**Kick-off: desktop SMT pick and place machine**

Labs, technical schools and small electronics shops buy from our catalogue. Many still place surface-mount parts with tweezers because production machines cost too much and need a room of their own. We want a bench machine that takes parts from tape and sets them on a pasted board.

**What it must do**
- Keep 29 tapes to EIA-481 loaded at once, on 178 mm reels: 25 of 8 mm, three of 12 mm and one of 16 mm.
- Hold bare boards from 20 mm wide up to 280 x 300 mm, and reach all of each board.
- Handle 0402 chips and ICs in one run, with no tool change by hand. Parts weigh up to 5 g and stand up to 5 mm tall.
- Place within 0.1 mm and turn parts to any angle.
- Travel at 500 mm/s.

**Where it stands**
- On a bench, indoors, within 1,000 mm wide, 750 mm deep and 360 mm high.
- No more than 45 kg, so that two people can lift it.
- On 230 V mains, drawing 125 W on average.
- It runs alone. The customer adds only a VGA screen and a USB keyboard and mouse.
- A stop button takes power from everything that moves, but a part being held must not fall.

**Business**
- 300 machines a year.
- Catalogue price about 6,000 euros, so parts and labour must stay near 2,500 euros.
- We are a sheet-metal and machining shop with three-axis mills. There is tooling money only for small parts used by the thousand. One fitter builds each machine, so alignment must not depend on skill with a dial gauge.

# The design

**What the brief asks of the mechanics**

I allow 5 kg for everything that moves front to back, 1.5 kg of it in the head. At 5 m/s² the head reaches 500 mm/s in 0.5² / (2 x 5) = 25 mm. That takes 5 x 5 = 25 N, or about 30 N with seal friction.

**1. Feeding 29 tapes without 29 motors**

Powered feeders at even 40 euros each would cost 1,160 euros, nearly half the budget. Instead the head carries one pin. It drops into a sprocket hole and drags the tape one pitch.

- The lanes are milled into one 6061 block. They are 0.3 mm wider than the tape, with 3.7 mm ribs.
- The 8 mm lanes are 5 mm deep. The wide ones are 9.5 mm, for the tall parts.
- A spring leaf in each lane presses the tape up against a slotted steel strip, where the cover film turns back.

**2. Winding 29 films with one motor**

Only the dragged tape gives film, so every take-up wheel must be able to slip. Washers keyed to one 10 mm shaft drive the wheels by friction, with felt on one side of each wheel.

- I estimate the slip at 1.4 N of film pull. On the 31 mm drum radius, all wheels together need 29 x 1.4 x 0.031 = 1.26 N m.
- The gear motor gives 0.9 N m, and its 36:60 belt makes that 1.5 N m.
- EIA-481 lets a wide tape's film take 1.3 N to peel, and the slit adds friction, so the pull needed must be measured. Above 1.5 / (29 x 0.031) = 1.7 N it takes a stronger motor.

**3. The head moves, the board stays**

With a fixed beam and a moving table, the 368 mm row of lanes would sweep 736 mm. That leaves 14 mm of the permitted depth for a frame. So the deck stands still and a gantry travels 450 mm in Y and 395 mm in X. Both nozzles reach x = -186 to +186 mm and y = -3 to 447 mm.

**4. Rods for Y, a profile rail for X**

- *Y:* two 12 mm hardened rods span 522 mm between posts. With 35 N on one rod, it sags 0.12 mm if the posts hold its ends rigidly and 0.5 mm if they do not. Rods of 8 mm would sag five times as much, up to 2.5 mm, which is more than the nozzle holder's 2 mm cushion.
- *X:* the nozzles hang 68.5 mm ahead of the guide, so one round rod would let the head swing. A 15 mm rail resists the tilt and stiffens the 40 x 8 mm beam. With 15 N at mid-span, beam and rail sag about 0.05 mm; the beam alone would sag 0.26 mm.

**5. Driving both ends of the gantry**

A belt on one side would let the far end lag. One motor therefore turns a 6 mm cross shaft with a pulley and belt at each end. Twenty teeth of 3 mm pitch give 60 mm a turn, or 0.019 mm a microstep at 3,200 steps.

The teeth of the two bought pulleys may stand up to half a pitch, 1.5 mm, apart. Both clamp screws of each Y belt therefore slide 3 mm each way in slots; plain 4.5 mm holes would give only 0.25 mm.

| Axis | Needed | Motor gives |
|---|---|---|
| Y | 30 N | 100 N running; 1.8 N m / 9.55 mm = 188 N holding |
| X | 1.5 x 5 + 5 N friction = 13 N | 65 N running; 115 N holding |
| Nozzle turn | 0.0002 N m for a 5 g, 20 mm part at 630 rad/s², about as much again for rotor and holder, plus seal friction | 0.012 N m |

X has no encoder, so I keep its margin large against lost steps. Both axes meet rubber bumpers 0.5 mm past their ranges, and the solid faces behind the rubber lie at 1.5 mm.

**6. Two nozzles, one lifting motor**

Chips and ICs need different bores, so the head carries two nozzles. A second lifting motor would add cost and weight. One motor rocks a lever with a roller at each end, 17 mm from the shaft. Swinging 49.8 degrees pushes one slide down 13 mm while the other rises. At level the roller gives 0.3 / 0.017 = 18 N, against an estimated 5 N of return spring.

At 0.6 bar the 1.7 mm bore holds 2.27 mm² x 0.06 N/mm² = 0.136 N, or 14 g. The other bore is 0.3 mm, because a 0402 chip is 0.5 mm wide and would not cover 0.6 mm. It holds 0.0707 x 0.06 = 0.0042 N, or 0.43 g, enough for chips.

**7. Seeing the part and the board**

Tape pockets leave a part loose by more than 0.1 mm. A camera in the deck looks up at the held part, and one on the head looks down at the board. Hollow-shaft motors then turn the nozzles directly, with the vacuum passing through their shafts.

**8. Alignment built into the pieces**

An 8 mm 6061 deck carries the whole mechanism. Posts, feeder, fixed clamp bar and Y motor foot stand on dowels, so the fitter need not measure their places. The steel shell below carries the deck and encloses the electrics and pumps.

Two equal spacers between the end blocks and the front posts set the gantry square. They are 30 x 20 mm 6061 bars, milled to 200 mm in one set-up, and a 13 mm slot, 17 mm deep in a 30 mm wide side, lets each hang over a Y rod. So they stand only 3 mm above the rod and pass 1.5 mm below the front posts' rubber bumpers. They are a shop tool and don't stay on the machine.

**9. Power, air and leads**

- Computer, main board and motor rail draw 0.9 + 1.1 + 5 = 7 A at most. A 24 V supply of 8.3 A covers that.
- The stop button opens the motor rail. Pumps and valves stay on the other rail, so a held part keeps its vacuum.
- Motor and signal cables, a video lead and two 4 mm air tubes run through two drag chains. The X motor's lead uses only the Y chain.

**How each family is made**

- *Shell:* 2 mm DC01, laser cut, bent, welded and powder coated. It needs no tool.
- *Head cover:* 1 mm 5052 aluminium, laser cut, formed and welded.
- *Chain supports:* laser cut and bent; stainless 304 for mast and tray, galvanised sheet for the riser.
- *Deck, posts, blocks, head plates, bars:* 6061-T6, milled on three axes. The three rod bores of each clamp bar are cut in one set-up.
- *Shafts and drag pin:* stainless 303, turned and ground.
- *Take-up wheels:* acetal. The 8 mm wheel runs to 7,500 a year and is moulded, with 1 degree of draft; the 12 and 16 mm ones, at 900 and 300, don't earn a mould and are milled from solid, with straight walls.
- *Drive washers:* stamped, 9,000 a year.
- *Bought:* motors, drivers, guides, bearings, belts, pulleys, chains, pumps, valves, cameras, computer and nozzles of the Juki 500 pattern.

**Order of assembly**

1. Weld and coat the shell. Fit keys, stop button, supply, computer, drivers, boards and pumps.
2. Press the dowels into the deck. Add posts, feeder, up camera, board clamp and tray.
3. Build gantry and head on the bench. Hold them between the posts, push the Y rods through and pinch them.
4. Push in the cross shaft. Add Y motor and pulleys, then the reel bracket with its take-up.
5. Hang the deck over the shell, plug in leads and tubes, lower it and screw it down.
6. Fit the Y belts and draw each to 60 N. Hang the two spacers over the Y rods, push the gantry against them and the front posts, lock the belts and take the spacers out.
7. Add mast, Y chain and head cover, then calibrate.

Service: the air filters come out through the right wall, once ten screws free the port plate. Wound film is cut off the wheels from time to time.

**Check against the brief**

| Target | Verdict |
|---|---|
| 29 tapes | Lanes met. Lanes are 12 mm apart but an 8 mm reel may be 14.4 mm wide, so with the widest reels some lanes may be unusable; to be tested with the reels slid apart, where they take 25 x 14.4 + 3 x 18.4 + 22.4 = 438 mm of the 472 mm rods and the tapes run in aslant |
| Boards 20 mm to 280 x 300 mm | Met: from 9 mm wide up to 310 x 341 mm, all within reach |
| 5 g | To be tested. The 1.7 mm nozzle lifts it, but at a friction of 0.3 its sideways grip of (0.136 - 0.049) x 0.3 = 0.026 N only just matches the 0.025 N at 5 m/s², so the software must keep parts over 3 g to 2.5 m/s², where 5 g needs 0.0125 N |
| 5 mm tall | Met on a flat 1.6 mm board: a held part clears a placed one by 1 mm, or 0.45 mm at the most sag of rods and beam. A thicker or bowed board takes from that |
| 0402 chips and ICs without a tool change | To be tested for 0402: such a chip is 0.5 mm wide, so the 0.3 mm bore leaves (0.5 - 0.3) / 2 = 0.1 mm of it on each side for its play in the pocket. The lane alone can shift the tape 0.15 mm, so the head camera must first find each chip. The same goes for 0603, with 0.25 mm. Met from 0805 up, with 0.475 mm |
| 0.1 mm | To be tested. At 15 N a belt, shaft twist makes the right end lag 0.08 mm while accelerating |
| Any angle | Met: 180 degrees each way |
| 500 mm/s | To be tested; motor forces at speed are estimates |
| 1,000 x 750 x 360 mm | Met without the hood: about 900 with reels, 673 and 324 mm |
| 45 kg | Met by estimate, hood not included: under 40 kg |
| 230 V, 125 W average | Voltage met; power to be measured |
| Runs alone | Hardware met: built-in computer, VGA and USB sockets. Its software is still to be written |
| Stop button | Power: met for every axis; pumps and valves run on, to hold the part. Holding: missed near the ends of travel, where the coasting gantry can meet its 1 mm bumpers at about 0.4 m/s. That takes 0.4² / 0.002 = 80 m/s², or 0.4 N on 5 g against 0.026 N of grip |
| Alignment without a dial gauge | To be tested. Dowels place the pieces, and two equal spacers set the gantry square while its belts are locked. A dowel with 0.02 mm of play joins beam and left block, whose 4.5 mm holes for M4 screws alone would let the beam stand 0.25 mm askew |
| 2,500 euros | Not costed; parts, labour and hood must be priced before release. Drag feeding, one take-up motor, one lifting motor and the sheet shell serve it |

The gantry is unguarded and can push with up to 188 N, so a school needs its own risk assessment. Before release a clear hood must also cover it, with a safety switch that opens the motor rail when lifted; 36 mm of height and 5 kg are left for it, and it adds cost. This guard is missed so far. Still to be worked out are how the hood clears the X motor, which travels 60 mm outside the shell, how it opens beside the reels, and how its switch joins the stop button's circuit. The model has neither hood nor switch.

Still open:
- No axis has a brake. On 5 N of friction the gantry coasts 0.5 x 5 x 0.5² / 5 = 0.125 m after a stop, so it needs one that acts without power and slows it at 2.5 to 5 m/s²: enough to spare the bumpers, but not so hard that a 5 g part slips.
- The drag pin is soft and will wear. A life test must show whether it needs a harder tip.
- Its solenoid starts with only about 0.5 N against 0.2 N of spring. If measured friction takes up the rest, it needs a stronger coil.
- Spent tape must first be led into its slot by hand.

design.py (build123d, millimetres) builds the pieces and their assembly, and ends with product, the parts list, where each made piece names the folder of its shop programs. Its other words: bodies: what moves as one, the first standing still; joins: how the copies of a body hold; joints: a tree, each at 0 in the pose drawn; stops: copies that meet at the end of a range; loops: pins that close a linkage; couples: gears, screws, belts and cables; followers: pushed along until they touch; springs: their two ends; cables: drawn only; order: each copy with the way it comes from, and how far; show: about six seconds of the product at work; bends: pressed aside as the other moves; yearly: how many are made in a year; spec: the ratings, loads, sizes and flows of such a product; drives: what moves each axis; tools: tool points with their payload. Part 1 of 5:

FILE: design.py
"""Desktop SMT pick and place machine: belt-driven gantry, two nozzles, 29 drag-fed tape lanes, two cameras."""

import math
from functools import cache
from itertools import accumulate

from build123d import *


def square(side, depth=None):
    """The four corners of a hole pattern about its middle."""
    return [(i * side / 2, j * (depth or side) / 2) for i in (-1, 1) for j in (-1, 1)]


SIDES, HANDS = (-1, 1), {"left": -1, "right": 1}
RIGHT, LEFT, BACK, FRONT, UP, DOWN = (1, 0, 0), (-1, 0, 0), (0, 1, 0), (0, -1, 0), (0, 0, 1), (0, 0, -1)

# ---------------------------------------------------------------- standard sizes
PITCH = {2: 0.4, 2.5: 0.45, 3: 0.5, 4: 0.7, 5: 0.8, 8: 1.25}  # ISO 261
CLEARANCE = {2: 2.4, 2.5: 2.9, 3: 3.4, 4: 4.5, 5: 5.5}  # ISO 273
COUNTERBORE = {3: 6.5, 4: 8, 5: 10}  # DIN 974
SUNK = {3: 3.5, 4: 4.5, 5: 5}  # depth of a counterbore
LEAD_IN = 0.4
JOURNAL = 0.009  # m5 on a bearing seat
PRESS_FIT = 0.03  # interference of aluminium on steel
DOWEL_D, DOWEL_L, DOWEL_SEAT, DOWEL_HOLE, DOWEL_DEPTH = 3, 10, 2.98, 3.02, 6  # ISO 2338: pressed into its seat, a slip fit in the other piece
DOWEL_SLOT = 2  # of two dowels far apart, the second has this much room toward the first
OVERRUN, BUMPER_D, BUMPER_T = 1.5, 7, 1  # X and Y meet solid stops this far past their ranges
NEMA23, NEMA23_HOLES, NEMA23_PILOT, NEMA23_FLANGE, NEMA23_SHAFT = 57, 47.14, 38.1, 5, 6.35
NEMA17, NEMA17_HOLES, NEMA17_PILOT = 42, 31, 22
NEMA8, NEMA8_HOLES, NEMA8_PILOT = 20, 16, 15
SMALL_SHAFT = 5
SHAFT_D, BEARING_D, BEARING_W, BEARING_SEAT = 6, 15, 5, 14.99  # bearing 696, pressed into N7
ROD_D, BUSHING_D, BUSHING_L, BUSHING_SEAT = 12, 20.99, 57, 21.02  # ball bushing LM12LUU, in H7 with retaining compound
CLINCH_HOLE, STANDOFF_HOLE = 5.4, 4.2  # for M4 clinch nuts; for M3 clinch nuts and standoffs
BOARD_T = 1.6
CAMERA_BOARD, CAMERA_HOLES = 32, 28
BELT_PITCH, BELT_W, BELT_T, BELT_GRIP = 3, 10, 1.2, 1.1  # HTD 3M; the thickness of its back, free and clamped
GROOVE_W, GROOVE_DEPTH = 2, 1.3  # takes a tooth of HTD 3M
PULLEY_TEETH, PULLEY_D, PULLEY_FLANGE, PULLEY_L = 20, 18.3, 22, 22.5
PULLEY_BELT, PULLEY_SCREW = 8, 18  # belt's middle and set screw, from the pulley's bearing end
FILM_PULLEY, TAKE_UP_PULLEY = (36, 33.6, 39), (60, 56.5, 62)  # teeth, diameter, flange
FLAT, FLAT_L = 0.5, 6  # the flats under set screws

# ---------------------------------------------------------------- base
WIDTH, DEPTH, NOSE = 560, 590, 62
FOOT_H, SHELL_H, DECK_T = 10, 90, 8
SHEET, FLANGE = 2, 18
FLOOR_Z, SHELL_TOP = FOOT_H + SHEET, FOOT_H + SHELL_H
DECK_Z = SHELL_TOP + DECK_T
FEET = [(s * 267, y) for s in SIDES for y in (13 - NOSE, DEPTH - 13)]
EDGE = 8  # deck screws from the edge
SIDE_SCREWS = [(s * (WIDTH / 2 - EDGE), y) for s in SIDES for y in (EDGE + 1, 199, DEPTH - 199, DEPTH - EDGE + 2)]
FRONT_SCREWS = [(x, EDGE + 1) for x in (-94, 44)]
REAR_SCREWS = [(x, DEPTH - EDGE) for x in (-92, 92)]
DECK_SCREWS = SIDE_SCREWS + FRONT_SCREWS + REAR_SCREWS
TAPE_SLOT_X, TAPE_SLOT_Y = (-123, -111), (38, 440)
HARNESS_HOLE, HARNESS_HOLE_D = (244, 532), 32
MOTOR_LEAD_HOLE, MOTOR_LEAD_HOLE_D = (566, 80), 19  # in the left wall
SWITCH_WIRE_HOLE, LEAD_HOLE_D, LEAD_BORE = (255, 38.5), 6, 4.4
LIGHT_HOLE_D, LIGHT_BORE = 9.5, 7.9  # passes a JST PH plug of two pins
SPARE_HOLES = [(x, y) for x in (-192, -132) for y in (12, 32)]
CHUTE_T, CHUTE_Y, CHUTE_SILL, CHUTE_SCREWS = 1, (36, 444), 8, [(x, y) for x in (-250, -180) for y in (44, 436)]
PORT_Y, PORT_Z, PORT_T = (45, 533), (17, 86), 1
PORT_SCREWS = [(49 + 120 * i, z) for i in range(5) for z in (21, 82)]
VENTS, VENT_PITCH, VENT_W, VENT_H, VENT_AT = 39, 8, 3, 31, (264, 55)
ROCKER_AT, USB_AT, VGA_AT, INLET_AT = (85, 38), (441, 61), (496, 61), (562, 49)
USB_SCREWS, VGA_SCREWS, INLET_SCREWS = 30, 25, 40  # USB-A panel lead, DE-15, IEC 60320 C14 module
INLET_CUT, PORT_DEPTH = (27.5, 47.5), 26
BOOT, BOOT_WALL = (25.6, 45.6), 2.5
INLET_TAGS = [(6, 13), (-6, 13), (0, -12)]  # L, N and earth

# Panel: x, and the distance up the slope from its top edge.
OVERLAY_T, KEY_D, KEY_DEPTH, KEY_TRAVEL, KEY_ROW = 0.25, 11.5, 8, 0.3, -46
JOG_X, JOG_R = -177, 24
YELLOW_KEYS = [(JOG_X - 55, KEY_ROW), *[(JOG_X + i * JOG_R, KEY_ROW + j * JOG_R) for i, j in ((-1, 0), (1, 0), (0, 1), (0, -1))]]
STEP_KEY, START_KEY, PAUSE_KEY = (JOG_X + 55, KEY_ROW), (138, KEY_ROW), (169, KEY_ROW)
KEYS = [*YELLOW_KEYS, STEP_KEY, START_KEY, PAUSE_KEY]
LAMPS = [(-262 + 11.5 * i, -16) for i in range(5)]
STOP_AT, STOP_D, STOP_HOLE, STOP_TRAVEL = (231, KEY_ROW), 40, 22.3, 4  # IEC 60947-5-1, 22 mm
STOP_STEM_D, STOP_STEM_L = 6, 22
JOG_BOARD_AT, JOG_BOARD = (-187, -45), (168, 72)
JOG_BOARD_HOLES = [(-62, -10), (-26, -20), (-12, 22), (36, -22), (50, 20), (78, -14)]
RUN_BOARD_AT, RUN_BOARD, RUN_BOARD_HOLES = (153.5, KEY_ROW), (76, 40), [(-32, 0), (32, 0)]

# Units on the floor of the shell: their places and the holes that hold them
SUPPLY_AT, SUPPLY, SUPPLY_HOLES = (60, 512), (215, 115, 30), square(150, 50)
COMPUTER_AT, COMPUTER, COMPUTER_HOLES = (130, 365), (146, 110, 36), square(130, 90)
DRIVERS_AT, DRIVER, DRIVER_HOLES = [(-25, 310), (-25, 400)], (118, 76, 34), [(-56, 0), (56, 0)]
PUMPS_AT, PUMP_HOLES = [(205, 70), (205, 135), (205, 200)], [(-20, -22), (-20, 22)]
VALVES_AT, FILTERS_AT, GAUGES_AT = [(130, 80), (130, 190)], [(242, 275), (220, 275)], [(242, 340), (220, 340)]
PUMP_HEAD_X, PUMP_H, VALVE_H, FILTER_H, GAUGE_H, AIR_PORTS, PORT_H = 27, 42, 36, 24, 16, 8, 4
MANIFOLD_AT, MANIFOLD_H, PUMP_INLET, PUMP_OUTLET = (130, 135), 14, -1, 1
CLIP_HOLES = [(0, -17), (0, 17)]
CAPTURE_AT, CAPTURE_HOLES = (30, 85), [(-35, 0), (35, 0)]
MAIN_BOARD_AT, MAIN_BOARD, MAIN_BOARD_STANDOFF = (5, 190), (180, 120), 8
MAIN_BOARD_HOLES = [(x, y) for x in (-85, 0, 85) for y in (-55, 55)]
EARTH_AT, BOND_AT, UNIT_FOOT = (225, 531), (10, 50), 2
MAIN_SOCKETS = {
    **{name: (x, 44) for name, x in {"film motor": -72, "Y encoder": -58, "Y step": -42, "X step": -26, "motor power": -10, "supply": 12, "computer": 28, "head motors": 45, "head signals": 63}.items()},
    **{name: (80, 36 - 10 * i) for i, name in enumerate(("rear switch", "right vacuum", "left vacuum", "right pump", "right valve", "blow pump", "left valve", "left pump", "front switch"))},
    **{name: (x, -48) for name, x in {"keys": -72, "up camera": -56, "up light": -42}.items()},
}
JOG_SOCKETS, RUN_SOCKET = {"main": (66, 28), "run": (66, 16)}, (0, 13)

# ---------------------------------------------------------------- Y axis
POST_W, POST_D, POST_H = 30, 20, 76
ROD_X, POST_Y = 245, (24, DEPTH - 24)
ROD_H, SHAFT_H, PINCH_H = 57, 43, 70  # above the deck
ROD_Z, SHAFT_Z = DECK_Z + ROD_H, DECK_Z + SHAFT_H
ROD_L = POST_Y[1] - POST_Y[0] + POST_D
SLIT, PINCH_Y, POST_FEET = 1.5, 5, 8
POST_DOWELS = [(s * 12, s * 6.5) for s in SIDES]
POST_MOUNT_X, POST_MOUNT_H = 7, 19  # tapped holes in the rear face
SWITCH_HOLES, SWITCH_H, SWITCH_REACH, SWITCH_T = 9.5, 65, 14, 6.4
SWITCH_TRAVEL, LEVER_T, TAG_PITCH, TAG_END = 0.7, 0.15, 8, 6.2  # the lever has 2.6 of travel, and is still free at the solid stops
POST_LEAD = (10.25, 55.5)
CHASE_END, CHASE_W, CHASE_DEPTH = (4, 32), 4, 2.5  # the switch's lead lies in the rear face, below the end block's reach
POST_OUT = ROD_X + POST_W / 2
Y_MOTOR_X, Y_MOTOR_L, Y_PLATE_T = -316, 76, 8
Y_FOOT_X, Y_FOOT_Y, Y_FOOT_T = (Y_MOTOR_X + Y_PLATE_T, -262), (-28, 8), 10
Y_FOOT_SCREWS_X, Y_FOOT_SCREWS_Y, Y_PLATE_SCREWS = -270, (-20, 0), (-17, -3)
Y_FOOT_DOWELS_X, Y_FOOT_DOWELS_Y = -275.5, (-24, 4)  # two in the deck and two in the plate keep the motor in line with the cross shaft
COUPLING_X, COUPLING_L, COUPLING_SCREWS = -306, 22, (4, 18)
AXLE_HEAD_D, AXLE_HEAD_T = 8.5, 2
X_IDLER_SEAT = 20  # two bearings and the spacer between them
Y_AXLE_L, X_AXLE_L = POST_W + PULLEY_L, X_IDLER_SEAT + PULLEY_L
CROSS_SHAFT_X = (-294, POST_OUT + PULLEY_L)
CROSS_SHAFT_FLATS = [COUPLING_X + COUPLING_SCREWS[1], *[s * (POST_OUT + PULLEY_SCREW) for s in SIDES]]
GANTRY_Y, Y_TRAVEL, Y_FRONT = 366, 450, POST_Y[0] + POST_D / 2 + OVERRUN
Y_RANGE = [Y_FRONT - GANTRY_Y, Y_FRONT - GANTRY_Y + Y_TRAVEL]

# ---------------------------------------------------------------- gantry: y from the end blocks' front, z from the rods
BLOCK_L, BLOCK_LOW, LEFT_TOP = POST_Y[1] - POST_D / 2 - OVERRUN - Y_TRAVEL - Y_FRONT, -13, 53
Y_BUMPER = (ROD_X - 8, 14)  # x and z
BLOCK_IN = ROD_X - POST_W / 2
BEAM_X, BEAM_W, BEAM_Y, BEAM_Z, BEAM_T = (-233, 244), 40, 30, 43, 8
BEAM_END_SCREWS, BEAM_TOP_SCREWS = (15, 45), [(237, 22), (237, 38)]
BEAM_END_DOWEL = 21  # fits an upright slot in the left block, whose pocket sets the beam's height
BEAM_DOWELS, DATUM_H = [(237, 14), (237, 46)], 1  # the rails lie against shoulders this high
RAIL_L, RAIL_W, RAIL_H, RAIL_HOLES = 456, 15, 12.5, [-210 + 60 * i for i in range(8)]  # EGR15
RUNNER_L, RUNNER_W, RUNNER_H, RUNNER_HOLES, WIPER_L = 40, 34, 24, 26, 8  # EGH15CA
IDLER_X, X_MOTOR_X, X_MOTOR_L = -246, 311, 51
X_BELT_Z = LEFT_TOP + PULLEY_BELT
MOTOR_PLATE_T, MOTOR_PLATE_SCREWS = 5, [(251, 5), (251, 30), (251, 57)]
JAW_W, JAW_TOP, JAW_LOW = 22, 14, SHAFT_H - ROD_H + PULLEY_D / 2 + BELT_T
JAW_L = BLOCK_L - 2 * (SWITCH_REACH - POST_D / 2 - OVERRUN)  # its ends work the limit switches
JAW_MOUNT, JAW_SCREW_X, JAW_SCREW_Y, JAW_HEEL = [(BLOCK_L / 2 + s * 23, 9.5) for s in SIDES], 17, 10, 2.5
TOE_L, TOE_H, TOE_GAP, TOE_TEETH, TOE_TRAVEL, DRAW_Z = 19, 8, 4, 6, 6, -4.7  # a draw screw pulls the belt's two ends together
TOE_GROOVES = [TOE_GAP / 2 + TOE_L / 2 + BELT_PITCH * (i - (TOE_TEETH - 1) / 2) for i in range(TOE_TEETH)]
TOE_GROOVE_END = PULLEY_BELT + BELT_W / 2
TRAY_T, TRAY_SCREWS = 1.5, [(s * ROD_X, 32) for s in SIDES]
HEAD_X, X_TRAVEL = -110, 395
X_RANGE = [-X_TRAVEL / 2 - HEAD_X, X_TRAVEL / 2 - HEAD_X]

# ---------------------------------------------------------------- head: from the middle of the back plate's lower front edge
HEAD_Y, HEAD_Z = GANTRY_Y - 13, 138
BACK_W, BACK_T, BACK_H = 58, 8, 156
RAIL_Y = GANTRY_Y + BEAM_Y - HEAD_Y
CARRIAGE_W, CARRIAGE_END, CARRIAGE_T = 56, 70, 8
CARRIAGE_TOP = ROD_Z + BEAM_Z - RUNNER_H - HEAD_Z
CARRIAGE_Z, CARRIAGE_MID = CARRIAGE_TOP - CARRIAGE_T, CARRIAGE_TOP - CARRIAGE_T / 2
CARRIAGE_SCREWS, RISER_SCREWS = (2, 18), (-6, 6)
HOUSED, HOUSED_PLAY, CARRIAGE_DOWEL = 1, 0.02, 10  # the carriage plate's edge lies in a groove across the back plate
CARRIAGE_STOP, X_BUMPER_Y = BLOCK_IN - X_TRAVEL / 2 - OVERRUN, 58
SPARE_SCREWS, HOLDER_RELIEF = [(s * 4, 17) for s in SIDES], (7, 1)
COVER_W, COVER_T, COVER_Y, COVER_Z = 60, 1, (-40, 95), (36, 180)
COVER_CREASE, COVER_SLOPE, COVER_SCREW_Z = 118, 22, 88
NOZZLE_X, NOZZLE_Y, NOZZLE_TIP, Z_STROKE = 11, -25.5, 4, 13  # the tips come down to 0.5 above the floor of the tray's pockets
Z_RAIL_Z, Z_RAIL_L, Z_RAIL_W, Z_RAIL_HOLES = 67, 55, 9, (-20, 20)  # MGN9
Z_RUNNER_H, Z_RUNNER_L, Z_RUNNER_HOLES = 10, 29, square(15, 10)  # MGN9C
Z_LIMIT, Z_STOP_L = Z_STROKE + 0.5, 16  # each runner meets a dowel at both ends
Z_STOPS = [Z_RAIL_Z + s * (Z_LIMIT + Z_RUNNER_L / 2 + DOWEL_D / 2) for s in SIDES]
SHELF_Z, SHELF_T, BRACKET_W, BRACKET_T, TURN_MOTOR_L = 40, 4, 21, 3.5, 30
HOLDER_Z, HOLDER_L, HOLDER_SCREW = 20, 19, 15
UNION_L = 17
NOZZLES, NOZZLE_BORES = ("Nozzle", "Large nozzle"), (0.3, 1.7)  # they hold 0.43 and 14 g at 0.6 bar; either fits both holders
ROCKER_Z, ROCKER_R, ROCKER_Y, ROCKER_T, ROLLER_D, Z_MOTOR_L = 124, 17, -2, 7, 6, 40
ROCKER_SWING = round(math.degrees(math.asin(Z_STROKE / ROCKER_R)) - 0.05, 1)
LIFT_X, LIFT_Y, LIFT_TOP = 24.5, -12, 112  # return springs
LIFT_LOW = SHELF_Z + SHELF_T / 2
POST_NECK = 4.6  # a spring's hook lies here
SLIDE_POST, PLATE_POST = (2, 3.5, LIFT_X - NOZZLE_X - BRACKET_W / 2), (3, 6, -LIFT_Y)  # thread, its length, and the neck's middle
ARM_W, ARM_Z, ARM_SCREWS, ARM_TOE_SCREWS = 31, (80, 101), (85, 95), [(-8, 96.5), (8, 96.5)]
ARM_END = RAIL_Y - PULLEY_D / 2 - BELT_T
X_TOE_T, X_TOE_H, X_TOE_TEETH = 4, 19, 10  # five teeth for each end of the belt
X_TOE_GROOVES = [BELT_PITCH * (i - (X_TOE_TEETH - 1) / 2) for i in range(X_TOE_TEETH)]
X_TOE_GROOVE_END = ROD_Z + X_BELT_Z + BELT_W / 2 - HEAD_Z - ARM_Z[1]
PIN_X, PIN_Y, PIN_D, PIN_TIP_D, PIN_L, PIN_TIP, PIN_STROKE = -16, 16, 3, 1.2, 36.5, -0.5, 8  # its end is drawn up on the floor of the plunger's hole
PIN_TIP_L, PIN_CONE, PIN_THREAD, PIN_PLAY, SOLENOID_L = 3, 2.5, 7, 0.04, 26
PIN_FLATS, PIN_FLATS_END = 2.5, PIN_STROKE - PIN_TIP  # for a spanner; they lie below the guide when the pin is out
PIN_BUSH_D, PIN_BUSH_L, PIN_BUSH_SEAT = 5, 10, 4.98
COIL_TAGS_Y, COIL_TAGS_Z = 10.5, 10
X_SWITCHES = [(s * (BLOCK_IN - X_TRAVEL / 2 - SWITCH_REACH), 62) for s in SIDES]
GUIDE_H, GUIDE_SCREWS = 18, [(-23, 13), (-11.5, 4)]
SENSOR_HOLES, ROCKER_SENSOR_Z, PIN_SENSOR_Z, VANE_T = 13, 147, 73, 2
DOWN_CAMERA, CAMERA_SPACER, CAMERA_PILLAR = (10, 27), 5, 28
RISER_W, RISER_T = 26, 2
HEAD_BOARD_Z, HEAD_BOARD, HEAD_BOARD_HOLES, HEAD_BOARD_STANDOFF = 123, (36, 70), [(0, -20), (0, 20)], 6
HEAD_SOCKETS = {
    "rocker sensor": (8, 29), "left turn": (8, 10), "right turn": (-8, 10), "motors": (-8, 0), "signals": (8, 0), "pin sensor": (8, -10), "Z motor": (-8, -10),
    "left switch": (13, -20), "right switch": (-13, -20), "solenoid": (9, -30), "camera": (0, -30), "light": (-9, -30),
}
LEAD_X, LEAD_Z = 24.5, HEAD_BOARD_Z + HEAD_SOCKETS["left turn"][1]  # the nozzle motors' leads are laid into notches of the back plate here

# ---------------------------------------------------------------- drag chains, 10 x 20 and 10 x 15
LINK, CHAIN_H, CHAIN_WALL, CHAIN_FLOOR, CHAIN_END = 20, 15, 3.5, 2, 24
CHAIN_SCREWS = [(16, -4), (16, 4)]
Y_CHAIN_W, Y_CHAIN_X, Y_LINKS = 27, 274, 36
Y_CHAIN_FIXED, Y_CHAIN_MOVING = (535, 296.5), (GANTRY_Y - 33, ROD_Z + BEAM_Z - CHAIN_H / 2)  # y, z of the end pivots
X_CHAIN_W, X_CHAIN_Y, X_LINKS = 22, 461, 30
X_CHAIN_FIXED, X_CHAIN_MOVING = (195, 216), (HEAD_X - 24, 316)  # x, z of the end pivots
MAST_X, MAST_T, MAST_GAP, MAST_STEP, MAST_STEP_Z, MAST_KNEE = (251, 284), 3, 2, 17, 185, 22  # a step that the brake can form
TIE_X, TIE_Z, SPARE_TIE = 262, (202, 255), (257, 222)  # cable ties on the mast
Y_SWITCH_X, MAST_LEAD_Z = POST_OUT + SWITCH_T / 2, 194
TRAY_GAP = 1  # the X chain's fixed end stands on a sole this thick

# ---------------------------------------------------------------- feeder, for tapes to EIA-481
TAPES = [8] * 25 + [12] * 3 + [16]
LANE_PLAY, RIB, FIRST_RIB = 0.3, 4, 60
RIBS = list(accumulate((tape + RIB for tape in TAPES), initial=FIRST_RIB))
LANES = [(a + b) / 2 for a, b in zip(RIBS, RIBS[1:])]
FEEDER_X, FEEDER_SPAN, FEEDER_Y, TABLE_H = -178, (-25, 32), (RIBS[0] - 4, RIBS[-1] + 4), 23
SPROCKET_EDGE, POCKET_Y = 1.75, -1.25  # the holes run along the tape's rear edge, the pockets ahead of its middle
RIDGE_W, CHANNEL_W, EXIT_X, EXIT_W = 17, 43, 29, 6
LANE_DEPTH, CHANNEL_FLOOR = {8: 5, 12: 9.5, 16: 9.5}, {8: 15, 12: 12, 16: 12}  # for tapes up to 2.5 thick in the narrow lanes, and 6.5 in the wide ones
WIDE_Y, WIDE_CORNER = RIBS[TAPES.count(8)] - 1.5, 3.2  # the channels are deeper from here on
FEEDER_SCREWS, FEEDER_DOWELS = [(x, y) for x in (-13, 13) for y in (72, 416)], [(0, 90), (0, 398)]
LEAF_T, LEAF_CHORD, LEAF_SLOT = {8: 0.25, 12: 0.2, 16: 0.2}, {8: 40, 12: 34, 16: 34}, (18, 1.7)
EAR_L, EAR_W = 2, 1.2
EAR_X = RIDGE_W / 2 + LANE_PLAY + EAR_L / 2
STRIP_T, STRIP_END, STRIP_LAP = 0.5, 10, 0.5
FILM_SLIT, PIN_SLOT_W, TONGUE_END = (-5.5, -4), 2, 2.5
DRAG_X = -2  # the pin enters the tape here, where the leaf's crown holds it up

# ---------------------------------------------------------------- reel bracket: x from the left rod, z from the deck
REEL_T, REEL_Y = 3, (POST_Y[0] + POST_D / 2, 509)
REEL_OUTLINE = [(15, 26, 0), (-33, 26, 20), (-75, 83, 24), (-185, 83, 35), (-222, 50, 8), (-219, 17, 3), (-227, 17, 3), (-233, 41, 4), (-304, -16, 25), (-294, -59, 28), (-145, -62, 40), (-68, 0, 30)]
REEL_WINDOWS = [[(-165, 38, 6), (-163, 0, 60), (-181, -47, 5), (-212, 10, 8)], [(-228, 4, 8), (-189, -53, 4), (-245, -51, 60), (-280, -38, 5)]]
TAKE_UP, TAKE_UP_D, TAKE_UP_Y, TAKE_UP_FLAT = (-103, 67), 10, (28, 518), 0.8
TAKE_UP_END_D, TAKE_UP_END_L, TAKE_UP_BEARING, TAKE_UP_SEAT = 8, 11.5, 22, 21.99  # flanged bearing F608, pressed into N7
TIE_RODS, TIE_D, TIE_THREAD = [(-294, -31), (-170, -44), (-132, 24), (-107, 18), (-57, 33)], 6, 8  # 178 mm reels lie on the first two, their tapes pass under the others
TIE_L = REEL_Y[1] - REEL_Y[0] - REEL_T
REEL_GUIDE_D, REEL_GUIDE_W = 16, 8  # runs between a reel's flanges, and slides along its rod to suit the reels' widths
REEL_FOOT_X, REEL_FOOT_SCREWS = -33, [(-12, -14), (10, -14)]
WHEEL_D, WHEEL_WALL, DRUM_D, HUB_D, NOTCH_ANGLE, DRAFT = 70, 1.6, 62, 24, 38, 1
FELT_T, FELT_BORE, WASHER_T, WASHER_PLAY = 1, 10.5, 1, 0.1
WHEELS = {8: "Take-up wheel", 12: "Take-up wheel 12", 16: "Take-up wheel 16"}
COLLAR_D, COLLAR_W = 20, 10
GEAR_SHAFT_D, GEAR_SHAFT_FLAT = 8, 1
FILM_MOTOR, FILM_MOTOR_HOLES, FILM_PLATE_T = (-74, -60), 25, 2
FILM_PLATE_SCREWS = [(-88, 12), (-58, 12)]
FILM_PULLEY_Y = 502

# ---------------------------------------------------------------- board clamp, tray and up camera
BAR_X, BAR_L, BAR_SLANT, LEDGE, LEDGE_DEPTH, BOARD_STOP = 28, 316, 24, 2, 1.6, 6
FIXED_BAR_Y, FIXED_BAR_W, FIXED_BAR_SCREWS = 90, 16, [(s * 121, 7) for s in SIDES]
FIXED_BAR_DOWELS = [(s * 105, 7) for s in SIDES]
SLIDING_BAR_Y, SLIDING_BAR_W, SLIDING_BAR_LOW = 188, 20, 3
CLAMP_RODS, CLAMP_ROD_D, CLAMP_ROD_SEAT, CLAMP_ROD_H, CLAMP_ROD_L = (-135, 0, 135), 6, 5.98, 12, 450
CLAMP_BUSHING_D, CLAMP_BUSHING_L, CLAMP_BUSHING_SEAT = 11.99, 19, 12.015  # ball bushing LM6UU, in H7 with retaining compound
CLAMP_SPRING_L, CLIP_W = 62, 5
ROD_BLOCK_T, ROD_BLOCK_H, ROD_BLOCK_FOOT, ROD_BLOCK_SCREWS = 10, 22, 7, 10.5
ROD_BLOCK_Y = FIXED_BAR_Y + CLAMP_ROD_L - ROD_BLOCK_T / 2
CLAMP_SPRING_Y = SLIDING_BAR_Y + SLIDING_BAR_W
BAR_RANGE = [FIXED_BAR_Y + FIXED_BAR_W + CLIP_W - SLIDING_BAR_Y, ROD_BLOCK_Y - ROD_BLOCK_T / 2 - CLAMP_SPRING_Y - CLAMP_SPRING_L - CLIP_W]  # boards to 340
IC_TRAY_AT, IC_TRAY, IC_TRAY_EAR, IC_TRAY_SCREWS = (79, 54.5), (192, 70, 22), 12, 102
POCKETS, POCKET_PITCH, POCKET_DEPTH = 9, 19, 1.5
UP_CAMERA, HOUSING, HOUSING_H, LID_T, LID_SCREWS, WINDOW_D = (-65, 54.5), 70, 20, 3, 61, 35
UP_LIGHT, UP_LENS_HOLE, DOWN_LIGHT, DOWN_LENS_HOLE = 50, 24, 34, 14
UP_LIGHT_LEAD, DOWN_LIGHT_LEAD = (21, 0), (0, -14)

# ---------------------------------------------------------------- coil springs: outer diameter, wire, fitted length
CLAMP_SPRING = (8.5, 0.7, CLAMP_SPRING_L)
CLUTCH_SPRING, PIN_SPRING, LIFT_SPRING = (13, 1, 20), (5, 0.3, 14), (4.5, 0.5, LIFT_TOP - LIFT_LOW - 2.5)

# ---------------------------------------------------------------- frames
DECK = Pos(0, 0, DECK_Z)
GANTRY = Pos(0, GANTRY_Y, ROD_Z)
HEAD = Pos(HEAD_X, HEAD_Y, HEAD_Z)
REEL = Pos(-ROD_X, 0, DECK_Z)
SLOPE = Plane(origin=(0, 0, 0), x_dir=RIGHT, z_dir=(0, -1, 1))
PANEL = Pos(0, 0, SHELL_TOP) * SLOPE.location


# ================================================================ features
def aim(point, way, spin=0):
    """A place at the point whose z looks along the way."""
    return Plane(point, x_dir=BACK if way[0] else RIGHT, z_dir=way).location * Rot(0, 0, spin)


def slab(xs, ys, zs, mode=Mode.ADD):
    with Locations((min(xs), min(ys), min(zs))):
        Box(*(abs(b - a) for a, b in (xs, ys, zs)), align=Align.MIN, mode=mode)


def plate(xs, ys, zs, corner, mode=Mode.ADD):
    """A slab with round upright corners."""
    with BuildSketch(Plane.XY.offset(min(zs))) as outline:
        with Locations((sum(xs) / 2, sum(ys) / 2)):
            RectangleRounded(abs(xs[1] - xs[0]), abs(ys[1] - ys[0]), corner)
    extrude(outline.sketch, abs(zs[1] - zs[0]), mode=mode)


def about(size, middle=0):
    return middle - size / 2, middle + size / 2


def barrel(points, way, d, length, mode=Mode.ADD):
    with Locations(*[aim(point, way) for point in points]):
        Cylinder(d / 2, length, align=(Align.CENTER, Align.CENTER, Align.MIN), mode=mode)


def drill(points, way, d, depth):
    barrel(points, way, d, depth, Mode.SUBTRACT)


def tap(points, way, size, depth):
    """Blind threads, drilled three pitches deeper."""
    drill(points, way, size, depth)
    drill(points, way, size - PITCH[size], depth + 3 * PITCH[size])


def counterbore(points, way, size, depth, sunk=None):
    drill(points, way, CLEARANCE[size], depth)
    drill(points, way, COUNTERBORE[size], sunk or SUNK[size])


def seat(points, way, d, depth):
    """Bores with a lead-in chamfer."""
    drill(points, way, d, depth)
    with Locations(*[aim(point, way) for point in points]):
        Cone(d / 2 + LEAD_IN, d / 2, LEAD_IN, align=(Align.CENTER, Align.CENTER, Align.MIN), mode=Mode.SUBTRACT)


def hole_and_slot(first, second):
    """Take two dowels in the face z = 0, whatever their distance: a hole, and a slot that points at it."""
    drill([(*first, 0)], UP, DOWEL_HOLE, DOWEL_DEPTH)
    with BuildSketch() as slot:
        SlotCenterPoint(second, Vector(second) + (Vector(first) - Vector(second)).normalized() * DOWEL_SLOT / 2, DOWEL_HOLE)
    extrude(slot.sketch, DOWEL_DEPTH, mode=Mode.SUBTRACT)


def grooves(starts, way, length):
    """Round-ended grooves for a belt's teeth in the face z = 0; they run from the starts out along a way."""
    with BuildSketch() as slots:
        with Locations(*[Vector(start) + Vector(way) * length / 2 for start in starts]):
            SlotCenterToCenter(length, GROOVE_W, rotation=90 * way[1])
    extrude(slots.sketch, -GROOVE_DEPTH, mode=Mode.SUBTRACT)


def prism(plane, corners, span, mode=Mode.ADD):
    """An outline of corners (u, v) or (u, v, radius) on the plane, extruded over a span along its normal."""
    with BuildSketch(plane.offset(min(span))) as outline:
        Polygon(*[corner[:2] for corner in corners], align=None)
        for u, v, radius in (corner for corner in corners if corner[2:] and corner[2]):
            fillet(outline.vertices().sort_by_distance((u, v, 0))[0], radius)
    extrude(outline.sketch, abs(span[1] - span[0]), dir=plane.z_dir, mode=mode)


def folded(plane, line, t, span, radius=None):
    """Bent sheet of thickness t that lies to the left of a line of corners."""
    radius = radius or t
    heads = [math.atan2(b[1] - a[1], b[0] - a[0]) for a, b in zip(line, line[1:])]
    near, far = [], []
    for (u, v), before, after in zip(line, heads[:1] + heads, heads + heads[-1:]):
        turn = math.remainder(after - before, math.tau)
        reach, mean = t / math.cos(turn / 2), before + turn / 2
        near.append((u, v, turn and radius + t * (turn > 0)))
        far.append((u - reach * math.sin(mean), v + reach * math.cos(mean), turn and radius + t * (turn < 0)))
    prism(plane, near + far[::-1], span)


def turned(profile, mode=Mode.ADD):
    """A profile of corners (r, z) or (r, z, radius), revolved about z."""
    with BuildSketch(Plane.XZ) as section:
        Polygon(*[corner[:2] for corner in profile], align=None)
        for r, z, radius in (corner for corner in profile if corner[2:]):
            fillet(section.vertices().sort_by_distance((r, z, 0))[0], radius)
    revolve(section.sketch, Axis.Z, mode=mode)


def hexagon(across, zs, mode=Mode.ADD):
    with BuildSketch(Plane.XY.offset(zs[0])) as outline:
        RegularPolygon(across / 2, 6, major_radius=False)
    extrude(outline.sketch, zs[1] - zs[0], mode=mode)


def along_y(span):
    """A span of y as offsets of Plane.XZ, whose normal looks to the front."""
    return -span[0], -span[1]


def spread(places, pattern, z=None):
    """A hole pattern at each of the places."""
    return [(x + u, y + v) if z is None else (x + u, y + v, z) for x, y in places for u, v in pattern]


ORIGIN = [(0, 0, 0)]
FLOOR_THREADS = [
    *spread(DRIVERS_AT, DRIVER_HOLES),
    *spread(PUMPS_AT, PUMP_HOLES),
    *spread([*VALVES_AT, *FILTERS_AT, *GAUGES_AT, MANIFOLD_AT], CLIP_HOLES),
    *spread([CAPTURE_AT], CAPTURE_HOLES),
]
FLOOR_STANDOFFS = spread([MAIN_BOARD_AT], MAIN_BOARD_HOLES) + CHUTE_SCREWS
KEY_BOARD_SCREWS = spread([JOG_BOARD_AT], JOG_BOARD_HOLES) + spread([RUN_BOARD_AT], RUN_BOARD_HOLES)
WALL_THREADS = PORT_SCREWS + spread([INLET_AT], [(s * INLET_SCREWS / 2, 0) for s in SIDES])


# ================================================================ base
def make_tub():
    half, wall = WIDTH / 2, about(SHEET, WIDTH / 2 - SHEET / 2)
    shoulder = SHELL_H - 2 * SHEET
    with BuildPart() as tub:
        folded(Plane.XZ, [(FLANGE - half, SHELL_H), (-half, SHELL_H), (-half, 0), (half, 0), (half, SHELL_H), (half - FLANGE, SHELL_H)], SHEET, along_y((-NOSE, DEPTH)))
        prism(Plane.YZ, [(-NOSE, SHELL_H - NOSE), (-2 * SHEET, shoulder), (1, shoulder), (1, SHELL_H), (-NOSE, SHELL_H)], about(WIDTH), Mode.SUBTRACT)
        # Opening behind the port plate, and the mains inlet's
        prism(Plane.YZ, [(58, 16, 3), (520, 16, 3), (520, 67, 3), (58, 67, 3)], wall, Mode.SUBTRACT)
        slab(wall, about(INLET_CUT[0], INLET_AT[0]), about(INLET_CUT[1], INLET_AT[1] - FOOT_H), Mode.SUBTRACT)
        # Way out for spent tape
        prism(Plane.YZ, [(52, CHUTE_SILL, 4), (436, CHUTE_SILL, 4), (436, 40, 4), (52, 40, 4)], (-half, SHEET - half), Mode.SUBTRACT)
        drill([(half, y, z - FOOT_H) for y, z in WALL_THREADS], LEFT, STANDOFF_HOLE, SHEET)
        drill([(x, y, SHELL_H) for x, y in SIDE_SCREWS], DOWN, CLINCH_HOLE, SHEET)
        drill([(x, y, 0) for x, y in [*FEET, EARTH_AT, BOND_AT]], UP, CLINCH_HOLE, SHEET)
        drill([(x, y, 0) for x, y in FLOOR_THREADS + FLOOR_STANDOFFS], UP, STANDOFF_HOLE, SHEET)
        drill(spread([SUPPLY_AT], SUPPLY_HOLES, 0), UP, CLEARANCE[4], SHEET)
        drill(spread([COMPUTER_AT], COMPUTER_HOLES, 0), UP, CLEARANCE[3], SHEET)
        drill([(-half, MOTOR_LEAD_HOLE[0], MOTOR_LEAD_HOLE[1] - FOOT_H)], RIGHT, MOTOR_LEAD_HOLE_D, SHEET)
        with BuildSketch():  # a driver reaches the key boards' screws through these slots
            with Locations(*[(x, SHELL_H - SHEET / 2 + up * math.sqrt(2)) for x, up in KEY_BOARD_SCREWS]):
                SlotOverall(13, 8, rotation=90)
        extrude(amount=SHEET, mode=Mode.SUBTRACT)
    return tub.part


def end_wall_outline(low, shoulder, top):
    """What the tub leaves free between its walls, bends and flanges."""
    inner, tongue = WIDTH / 2 - SHEET, WIDTH / 2 - FLANGE - 0.5
    side = [(inner, low, SHEET), (inner, shoulder), (tongue, shoulder), (tongue, top)]
    return side + [(-corner[0], *corner[1:]) for corner in reversed(side)]


def make_front_panel():
    low, inner, tongue = SHEET - SHELL_H, WIDTH / 2 - SHEET, WIDTH / 2 - FLANGE - 0.5
    with BuildPart() as panel:
        folded(Plane.YZ, [(FLANGE, 0), (0, 0), (-NOSE, -NOSE), (-NOSE, low)], SHEET, about(2 * inner))
        fillet(panel.edges().filter_by(Axis.Y).group_by(Axis.Z)[0], SHEET)
        for s in SIDES:
            prism(SLOPE, [(s * tongue, -4), (s * inner, -4), (s * inner, 20), (s * tongue, 20)], (-20, 1), Mode.SUBTRACT)
        with BuildSketch(SLOPE):
            with Locations(*KEYS):
                Circle(KEY_D / 2 + 0.5)
            with Locations(*LAMPS):
                Circle(1.7)
            with Locations(STOP_AT):
                Circle(STOP_HOLE / 2)
            with Locations(*KEY_BOARD_SCREWS):
                Circle(STANDOFF_HOLE / 2)
        extrude(amount=-SHEET, mode=Mode.SUBTRACT)
        drill([(x, y, 0) for x, y in FRONT_SCREWS], DOWN, CLINCH_HOLE, SHEET)
    return panel.part


def make_rear_wall():
    low = SHEET - SHELL_H
    with BuildPart() as wall:
        folded(Plane.YZ, [(0, low), (0, 0), (-FLANGE, 0)], SHEET, about(WIDTH))
        prism(Plane.XZ, end_wall_outline(low, -2 * SHEET - 1, 1), (-1, FLANGE + 1), Mode.INTERSECT)
        with BuildSketch(Plane.XZ):
            with Locations((SUPPLY_AT[0], -SHELL_H / 2)), GridLocations(VENT_PITCH, 1, 24, 1):
                SlotOverall(VENT_H, VENT_W, rotation=90)
        extrude(amount=SHEET, mode=Mode.SUBTRACT)
        drill([(x, y - DEPTH, 0) for x, y in REAR_SCREWS], DOWN, CLINCH_HOLE, SHEET)
    return wall.part


def make_port_plate():
    with BuildPart() as port:
        plate(PORT_Y, PORT_Z, (0, PORT_T), 2)
        with BuildSketch():
            with Locations(VENT_AT), GridLocations(VENT_PITCH, 1, VENTS, 1):
                SlotOverall(VENT_H, VENT_W, rotation=90)
            with Locations(ROCKER_AT):
                Rectangle(12.9, 19.2)
            with Locations(USB_AT):
                Rectangle(15, 16)
            with Locations(VGA_AT):
                RectangleRounded(18, 10, 2)
            with Locations(*PORT_SCREWS, *[(y + s * pitch / 2, z) for (y, z), pitch in ((USB_AT, USB_SCREWS), (VGA_AT, VGA_SCREWS)) for s in SIDES]):
                Circle(CLEARANCE[3] / 2)
        extrude(amount=PORT_T, mode=Mode.SUBTRACT)
    return port.part


def make_overlay():
    with BuildPart() as overlay:
        plate(about(WIDTH - 2 * SHEET), (2 - NOSE * math.sqrt(2), -2), (0, OVERLAY_T), 3)
        drill([(x, y, 0) for x, y in KEYS], UP, KEY_D + 0.5, OVERLAY_T)
        drill([(x, y, 0) for x, y in LAMPS], UP, 3, OVERLAY_T)
        drill([(*STOP_AT, 0)], UP, STOP_HOLE, OVERLAY_T)
    return overlay.part


def make_tape_chute():
    """Leads the spent tape from the deck's slot out over the sill in the left wall, on whose level it lies."""
    back, top = TAPE_SLOT_X[1] + 3, SHELL_H - SHEET - CHUTE_SILL
    with BuildPart() as chute:
        folded(Plane.XZ, [(SHEET + 0.5 - WIDTH / 2, 0), (back - 52, 0), (back, 52), (back, top)], CHUTE_T, along_y(CHUTE_Y))
        drill([(x, y, 0) for x, y in CHUTE_SCREWS], UP, CLEARANCE[3], CHUTE_T)
    return chute.part


POST_SCREWS = [(s * ROD_X + t * POST_FEET, y) for s in SIDES for y in POST_Y for t in SIDES]
ROD_BLOCK_HOLES = [(BAR_X + x + s * ROD_BLOCK_SCREWS, ROD_BLOCK_Y) for x in CLAMP_RODS for s in SIDES]
IC_TRAY_HOLES = [(s * IC_TRAY_SCREWS, 0) for s in SIDES]
LIGHT_HOLE = spread([UP_CAMERA], [UP_LIGHT_LEAD], 0)
DECK_DOWELS = [
    *spread([(s * ROD_X, y) for s in SIDES for y in POST_Y], POST_DOWELS, 0),
    *spread([(FEEDER_X, 0)], FEEDER_DOWELS, 0),
    *spread([(BAR_X, FIXED_BAR_Y)], FIXED_BAR_DOWELS, 0),
    *[(Y_FOOT_DOWELS_X, POST_Y[1] + y, 0) for y in Y_FOOT_DOWELS_Y],
]
Y_FOOT_HOLES = [(Y_FOOT_SCREWS_X, POST_Y[1] + y) for y in Y_FOOT_SCREWS_Y]


def make_deck():
    with BuildPart() as deck:
        plate(about(WIDTH), (0, DEPTH), (-DECK_T, 0), 3)
        plate(TAPE_SLOT_X, TAPE_SLOT_Y, (-DECK_T, 0), 4.5, Mode.SUBTRACT)
        drill([(*HARNESS_HOLE, 0)], DOWN, HARNESS_HOLE_D, DECK_T)
        drill([(*UP_CAMERA, 0)], DOWN, UP_LENS_HOLE, DECK_T)
        drill([(*SWITCH_WIRE_HOLE, 0)], DOWN, LEAD_HOLE_D, DECK_T)
        drill(LIGHT_HOLE, DOWN, LIGHT_HOLE_D, DECK_T)
        drill(DECK_DOWELS, DOWN, DOWEL_SEAT, DECK_T)
        counterbore([(x, y, 0) for x, y in DECK_SCREWS], DOWN, 4, DECK_T)
        counterbore([(x, y, -DECK_T) for x, y in POST_SCREWS], UP, 5, DECK_T)
        counterbore(spread([(FEEDER_X, 0)], FEEDER_SCREWS, -DECK_T), UP, 4, DECK_T)
        threads = {
            2: spread([UP_CAMERA], square(CAMERA_HOLES)),
            2.5: spread([UP_CAMERA], square(LID_SCREWS)),
            3: ROD_BLOCK_HOLES,
            4: [*SPARE_HOLES, BOND_AT] + spread([IC_TRAY_AT], IC_TRAY_HOLES) + spread([(-ROD_X, REEL_Y[1])], REEL_FOOT_SCREWS),
            5: Y_FOOT_HOLES + spread([(BAR_X, FIXED_BAR_Y)], FIXED_BAR_SCREWS),
        }
        for size, holes in threads.items():
            drill([(x, y, 0) for x, y in holes], DOWN, size, DECK_T)
    return deck.part


# ================================================================ Y axis
def post(side):
    """A slit clamp for a rod over a pair of bearing seats; side is the way that its outer face looks."""
    out, inward, outward = side * POST_W / 2, (-side, 0, 0), (side, 0, 0)
    with BuildPart() as body:
        slab(about(POST_W), about(POST_D), (0, POST_H))
        seat([(0, -POST_D / 2, ROD_H)], BACK, ROD_D, POST_D)
        slab(about(SLIT), about(POST_D), (ROD_H, POST_H), Mode.SUBTRACT)
        pinch = [(-out, s * PINCH_Y, PINCH_H) for s in SIDES]
        drill(pinch, outward, 3, POST_W)
        counterbore(pinch, outward, 3, POST_W / 2)
        drill([(out, 0, SHAFT_H)], inward, 12, POST_W)
        seat([(out, 0, SHAFT_H)], inward, BEARING_SEAT, BEARING_W)
        seat([(-out, 0, SHAFT_H)], outward, BEARING_SEAT, BEARING_W)
        tap([(s * POST_FEET, 0, 0) for s in SIDES], UP, 5, 10.5)
        drill([(x, y, 0) for x, y in POST_DOWELS], UP, DOWEL_HOLE, DOWEL_DEPTH)
        tap([(s * POST_MOUNT_X, POST_D / 2, POST_MOUNT_H) for s in SIDES], FRONT, 4, 10.5)
        if side > 0:  # the limit switch's screws, and the recess and hole for its lead
            tap([(out, 0, SWITCH_H + s * SWITCH_HOLES / 2) for s in SIDES], inward, 2, 4.5)
            prism(Plane.XZ, [(8, 52, 2.1), (12.5, 52, 2.1), (12.5, 61), (out + 1, 61), (out + 1, 66.5), (8, 66.5, 2.1)], (POST_D / 2 - 3, POST_D / 2), Mode.SUBTRACT)
            drill([(POST_LEAD[0], -POST_D / 2, POST_LEAD[1])], BACK, CLEARANCE[4], POST_D)
            with BuildSketch(Plane.XZ.offset(-POST_D / 2)):
                SlotCenterPoint((Vector(POST_LEAD) + Vector(CHASE_END)) / 2, CHASE_END, CHASE_W)
            extrude(amount=CHASE_DEPTH, mode=Mode.SUBTRACT)
    return body.part


def make_left_post():
    return post(-1)


def make_right_post():
    return post(1)


def make_cross_shaft():
    with BuildPart() as shaft:
        barrel([(CROSS_SHAFT_X[0], 0, 0)], RIGHT, SHAFT_D, CROSS_SHAFT_X[1] - CROSS_SHAFT_X[0])
        chamfer(shaft.edges().filter_by(GeomType.CIRCLE), LEAD_IN)
        for x in CROSS_SHAFT_FLATS:
            slab(about(FLAT_L, x), about(SHAFT_D), (SHAFT_D / 2 - FLAT, SHAFT_D), Mode.SUBTRACT)
    return shaft.part


def axle(length):
    """An idler pulley's headed axle."""
    r = SHAFT_D / 2
    with BuildPart() as body:
        turned([(0, -AXLE_HEAD_T), (AXLE_HEAD_D / 2, -AXLE_HEAD_T), (AXLE_HEAD_D / 2, 0), (r, 0), (r, length - LEAD_IN), (r - LEAD_IN, length), (0, length)])
        slab((r - FLAT, SHAFT_D), about(SHAFT_D), about(FLAT_L, length - PULLEY_L + PULLEY_SCREW), Mode.SUBTRACT)
    return body.part


def make_y_idler_axle():
    return axle(Y_AXLE_L)


def make_x_idler_axle():
    return axle(X_AXLE_L)


def make_y_motor_plate():
    half = NEMA23 / 2
    with BuildPart() as body:
        slab((0, Y_PLATE_T), about(NEMA23), (0, SHAFT_H + half))
        seat([(0, 0, SHAFT_H)], RIGHT, NEMA23_PILOT + 0.1, Y_PLATE_T)
        drill([(0, y, SHAFT_H + z) for y, z in square(NEMA23_HOLES)], RIGHT, 4, Y_PLATE_T)
        drill([(0, y, Y_FOOT_T / 2) for y in Y_PLATE_SCREWS], RIGHT, CLEARANCE[4], Y_PLATE_T)
        drill([(Y_PLATE_T, y, Y_FOOT_T / 2) for y in Y_FOOT_DOWELS_Y], LEFT, DOWEL_HOLE, DOWEL_DEPTH)
    return body.part


def make_y_motor_foot():
    with BuildPart() as body:
        slab((0, Y_FOOT_X[1] - Y_FOOT_X[0]), Y_FOOT_Y, (0, Y_FOOT_T))
        tap([(0, y, Y_FOOT_T / 2) for y in Y_PLATE_SCREWS], RIGHT, 4, 9.5)
        drill([(0, y, Y_FOOT_T / 2) for y in Y_FOOT_DOWELS_Y], RIGHT, DOWEL_SEAT, DOWEL_DEPTH)
        drill([(Y_FOOT_DOWELS_X - Y_FOOT_X[0], y, 0) for y in Y_FOOT_DOWELS_Y], UP, DOWEL_HOLE, DOWEL_DEPTH)
        drill([(Y_FOOT_SCREWS_X - Y_FOOT_X[0], y, 0) for y in Y_FOOT_SCREWS_Y], UP, CLEARANCE[5], Y_FOOT_T)
    return body.part


MAST_Y = POST_Y[1] + POST_D / 2 + MAST_GAP
MAST_BACK = MAST_Y + MAST_T + MAST_STEP

def make_chain_mast():
    """From the right rear post's middle at deck level."""
    top, step = Y_CHAIN_FIXED[1] - CHAIN_H / 2 - DECK_Z, MAST_STEP_Z - DECK_Z - MAST_T
    left, right, back = MAST_X[0] - ROD_X, MAST_X[1] - ROD_X, MAST_T + MAST_STEP
    nose = Y_CHAIN_FIXED[0] + 9 - MAST_Y
    with BuildPart() as mast:
        folded(Plane.YZ, [(MAST_T, 10), (MAST_T, step), (back, step), (back, top - MAST_KNEE), (back - MAST_KNEE, top), (nose, top)], MAST_T, (-14, right))
        slab((-14, left), (nose, back), (step - 3 * MAST_T, top), Mode.SUBTRACT)
        prism(Plane.XZ, [(14, 10), (right, 10), (right, 30)], along_y((0, MAST_T)), Mode.SUBTRACT)
        drill([(s * POST_MOUNT_X, 0, POST_MOUNT_H) for s in SIDES], BACK, CLEARANCE[4], MAST_T)
        drill([(x - ROD_X, back, z - DECK_Z) for x, z in [SPARE_TIE, *[(TIE_X, z) for z in TIE_Z]]], FRONT, CLEARANCE[3], MAST_T)
        drill([(Y_SWITCH_X - ROD_X, back, MAST_LEAD_Z - DECK_Z)], FRONT, LEAD_HOLE_D, MAST_T)
        drill([(Y_CHAIN_X - ROD_X + v, Y_CHAIN_FIXED[0] + u - MAST_Y, top) for u, v in CHAIN_SCREWS], DOWN, 3, MAST_T)
    return mast.part


# ================================================================ gantry
def end_block(side, top):
    """Rides on a rod; the origin is on the rod's axis in the front face."""
    slab(about(POST_W), (0, BLOCK_L), (BLOCK_LOW, top))
    drill(ORIGIN, BACK, 16, BLOCK_L)
    seat(ORIGIN, BACK, BUSHING_SEAT, BUSHING_L + 2)
    drill([(-side * POST_W / 2, y, 29) for y in (12, BLOCK_L - 12)], (side, 0, 0), 11, 6)
    tap([(side * POST_W / 2, y, z) for y, z in JAW_MOUNT], (-side, 0, 0), 3, 5.3)
    tap([(0, BLOCK_L, TRAY_SCREWS[1][1])], FRONT, 3, 7.5)


def make_left_block():
    with BuildPart() as block:
        end_block(-1, LEFT_TOP)
        plate((BEAM_X[0] + ROD_X, POST_W), about(BEAM_W + 8, BEAM_Y), (BEAM_Z, LEFT_TOP), 4, Mode.SUBTRACT)
        drill([(-POST_W / 2, y, BEAM_Z + BEAM_T / 2) for y in BEAM_END_SCREWS], RIGHT, CLEARANCE[4], POST_W)
        with BuildSketch(Plane.YZ.offset(BEAM_X[0] + ROD_X)), Locations((BEAM_END_DOWEL, BEAM_Z + BEAM_T / 2)):
            SlotCenterToCenter(1, DOWEL_HOLE, rotation=90)
        extrude(amount=-DOWEL_DEPTH, mode=Mode.SUBTRACT)
        idler = [(IDLER_X + ROD_X, BEAM_Y, LEFT_TOP)]
        seat(idler, DOWN, BEARING_SEAT, X_IDLER_SEAT)
        drill(idler, DOWN, 12, X_IDLER_SEAT + AXLE_HEAD_T + 1)
    return block.part


def make_right_block():
    with BuildPart() as block:
        end_block(1, BEAM_Z)
        drill([(-POST_W / 2, BLOCK_L / 2, 21)], RIGHT, 11, 6)
        tap([(x - ROD_X, y, BEAM_Z) for x, y in BEAM_TOP_SCREWS + MOTOR_PLATE_SCREWS], DOWN, 4, 9.5)
        drill([(x - ROD_X, y, BEAM_Z) for x, y in BEAM_DOWELS], DOWN, DOWEL_SEAT, DOWEL_DEPTH)
    return block.part


def make_beam():
    with BuildPart() as beam:
        slab(BEAM_X, about(BEAM_W), (0, BEAM_T))
        slab(about(RAIL_L - 6), (RAIL_W / 2, BEAM_W / 2), (-DATUM_H, 0))
        drill([(x, 0, 0) for x in RAIL_HOLES], UP, 3, BEAM_T)
        drill([(x, y - BEAM_Y, 0) for x, y in BEAM_DOWELS], UP, DOWEL_HOLE, BEAM_T)
        drill([(x, y - BEAM_Y, 0) for x, y in BEAM_TOP_SCREWS], UP, CLEARANCE[4], BEAM_T)
        tap([(BEAM_X[0], y - BEAM_Y, BEAM_T / 2) for y in BEAM_END_SCREWS], RIGHT, 4, 9.5)
        drill([(BEAM_X[0], BEAM_END_DOWEL - BEAM_Y, BEAM_T / 2)], RIGHT, DOWEL_SEAT, DOWEL_DEPTH)
    return beam.part


def make_x_motor_plate():
    """About the motor's axis."""
    outline = [(-66, -24, 3.2), (-75, -24, 1), (-75, -40, 3), (-50, -58, 3), (-24, -58, 3), (-24, -42, 6), (-16, -35, 6), (29, -35, 2), (29, 34, 2), (-66, 34, 2)]
    with BuildPart() as body:
        prism(Plane.XY, outline, (0, MOTOR_PLATE_T))
        seat(ORIGIN, UP, NEMA23_PILOT + 0.1, MOTOR_PLATE_T)
        plate((-48, -29), (-9.5, 18.5), (0, MOTOR_PLATE_T), 2.2, Mode.SUBTRACT)  # a key reaches the belt jaw's screws through this
        drill([(x, y, 0) for x, y in square(NEMA23_HOLES)], UP, 4, MOTOR_PLATE_T)
        drill([(Y_CHAIN_X - X_MOTOR_X + v, Y_CHAIN_MOVING[0] + u - GANTRY_Y - BEAM_Y, 0) for u, v in CHAIN_SCREWS], UP, 3, MOTOR_PLATE_T)
        with BuildSketch():  # slots that tension the belt
            with Locations(*[(x - X_MOTOR_X - 1, y - BEAM_Y) for x, y in MOTOR_PLATE_SCREWS]):
                SlotCenterToCenter(2, CLEARANCE[4])
        extrude(amount=MOTOR_PLATE_T, mode=Mode.SUBTRACT)
    return body.part


def make_belt_jaw():
    """Lies on the back of a Y belt's upper run; the toes bear on its heel, and their screws slide in its slots."""
    half = JAW_L / 2
    with BuildPart() as jaw:
        prism(Plane.XY, [(0, -half), (JAW_W, -half, 5), (JAW_W, half, 5), (0, half)], (JAW_LOW, JAW_TOP))
        slab((JAW_W - JAW_HEEL, JAW_W), about(TOE_GAP + 2 * TOE_L + TOE_TRAVEL), (JAW_LOW - BELT_GRIP, JAW_LOW))
        counterbore([(JAW_W, y - BLOCK_L / 2, z) for y, z in JAW_MOUNT], LEFT, 3, JAW_W, 6.5)
        with BuildSketch(Plane.XY.offset(JAW_LOW)), Locations(*[(JAW_SCREW_X, s * JAW_SCREW_Y) for s in SIDES]):
            SlotCenterToCenter(TOE_TRAVEL, CLEARANCE[4], rotation=90)
        extrude(amount=JAW_TOP - JAW_LOW, mode=Mode.SUBTRACT)
    return jaw.part


def belt_toe(end):
    """Holds one end of a Y belt by its teeth; the end block's face keeps it in line."""
    slab((0.2, JAW_W), about(TOE_L, end * (TOE_GAP + TOE_L) / 2), (-TOE_H, 0))
    grooves([(TOE_GROOVE_END, end * y) for y in TOE_GROOVES], LEFT, TOE_GROOVE_END)
    drill([(JAW_SCREW_X, end * JAW_SCREW_Y, 0)], DOWN, 4, TOE_H)


def make_y_belt_toe():
    with BuildPart() as toe:
        belt_toe(-1)
        drill([(PULLEY_BELT, -TOE_GAP / 2, DRAW_Z)], FRONT, CLEARANCE[3], TOE_L)
    return toe.part


def make_y_belt_tensioner():
    with BuildPart() as tensioner:
        belt_toe(1)
        tap([(PULLEY_BELT, TOE_GAP / 2, DRAW_Z)], BACK, 3, 11)
    return tensioner.part


def make_chain_tray():
    """Behind the beam, under the X chain; from the end blocks' rear face."""
    top, reach = X_CHAIN_FIXED[1] - CHAIN_H / 2 - TRAY_GAP - ROD_Z, X_CHAIN_Y - GANTRY_Y - BLOCK_L
    with BuildPart() as tray:
        folded(Plane.YZ, [(reach + X_CHAIN_W / 2, top), (0, top), (0, 26)], TRAY_T, about(2 * ROD_X + 12))
        slab((X_CHAIN_FIXED[0] + CHAIN_END + 2, POST_OUT), (0, reach + X_CHAIN_W), (top - 3 * TRAY_T, top), Mode.SUBTRACT)  # the harness comes up here
        drill([(x, 0, z) for x, z in TRAY_SCREWS], BACK, CLEARANCE[3], TRAY_T)
        drill([(X_CHAIN_FIXED[0] + u, reach + v, top) for u, v in CHAIN_SCREWS], DOWN, STANDOFF_HOLE, TRAY_T)
    return tray.part
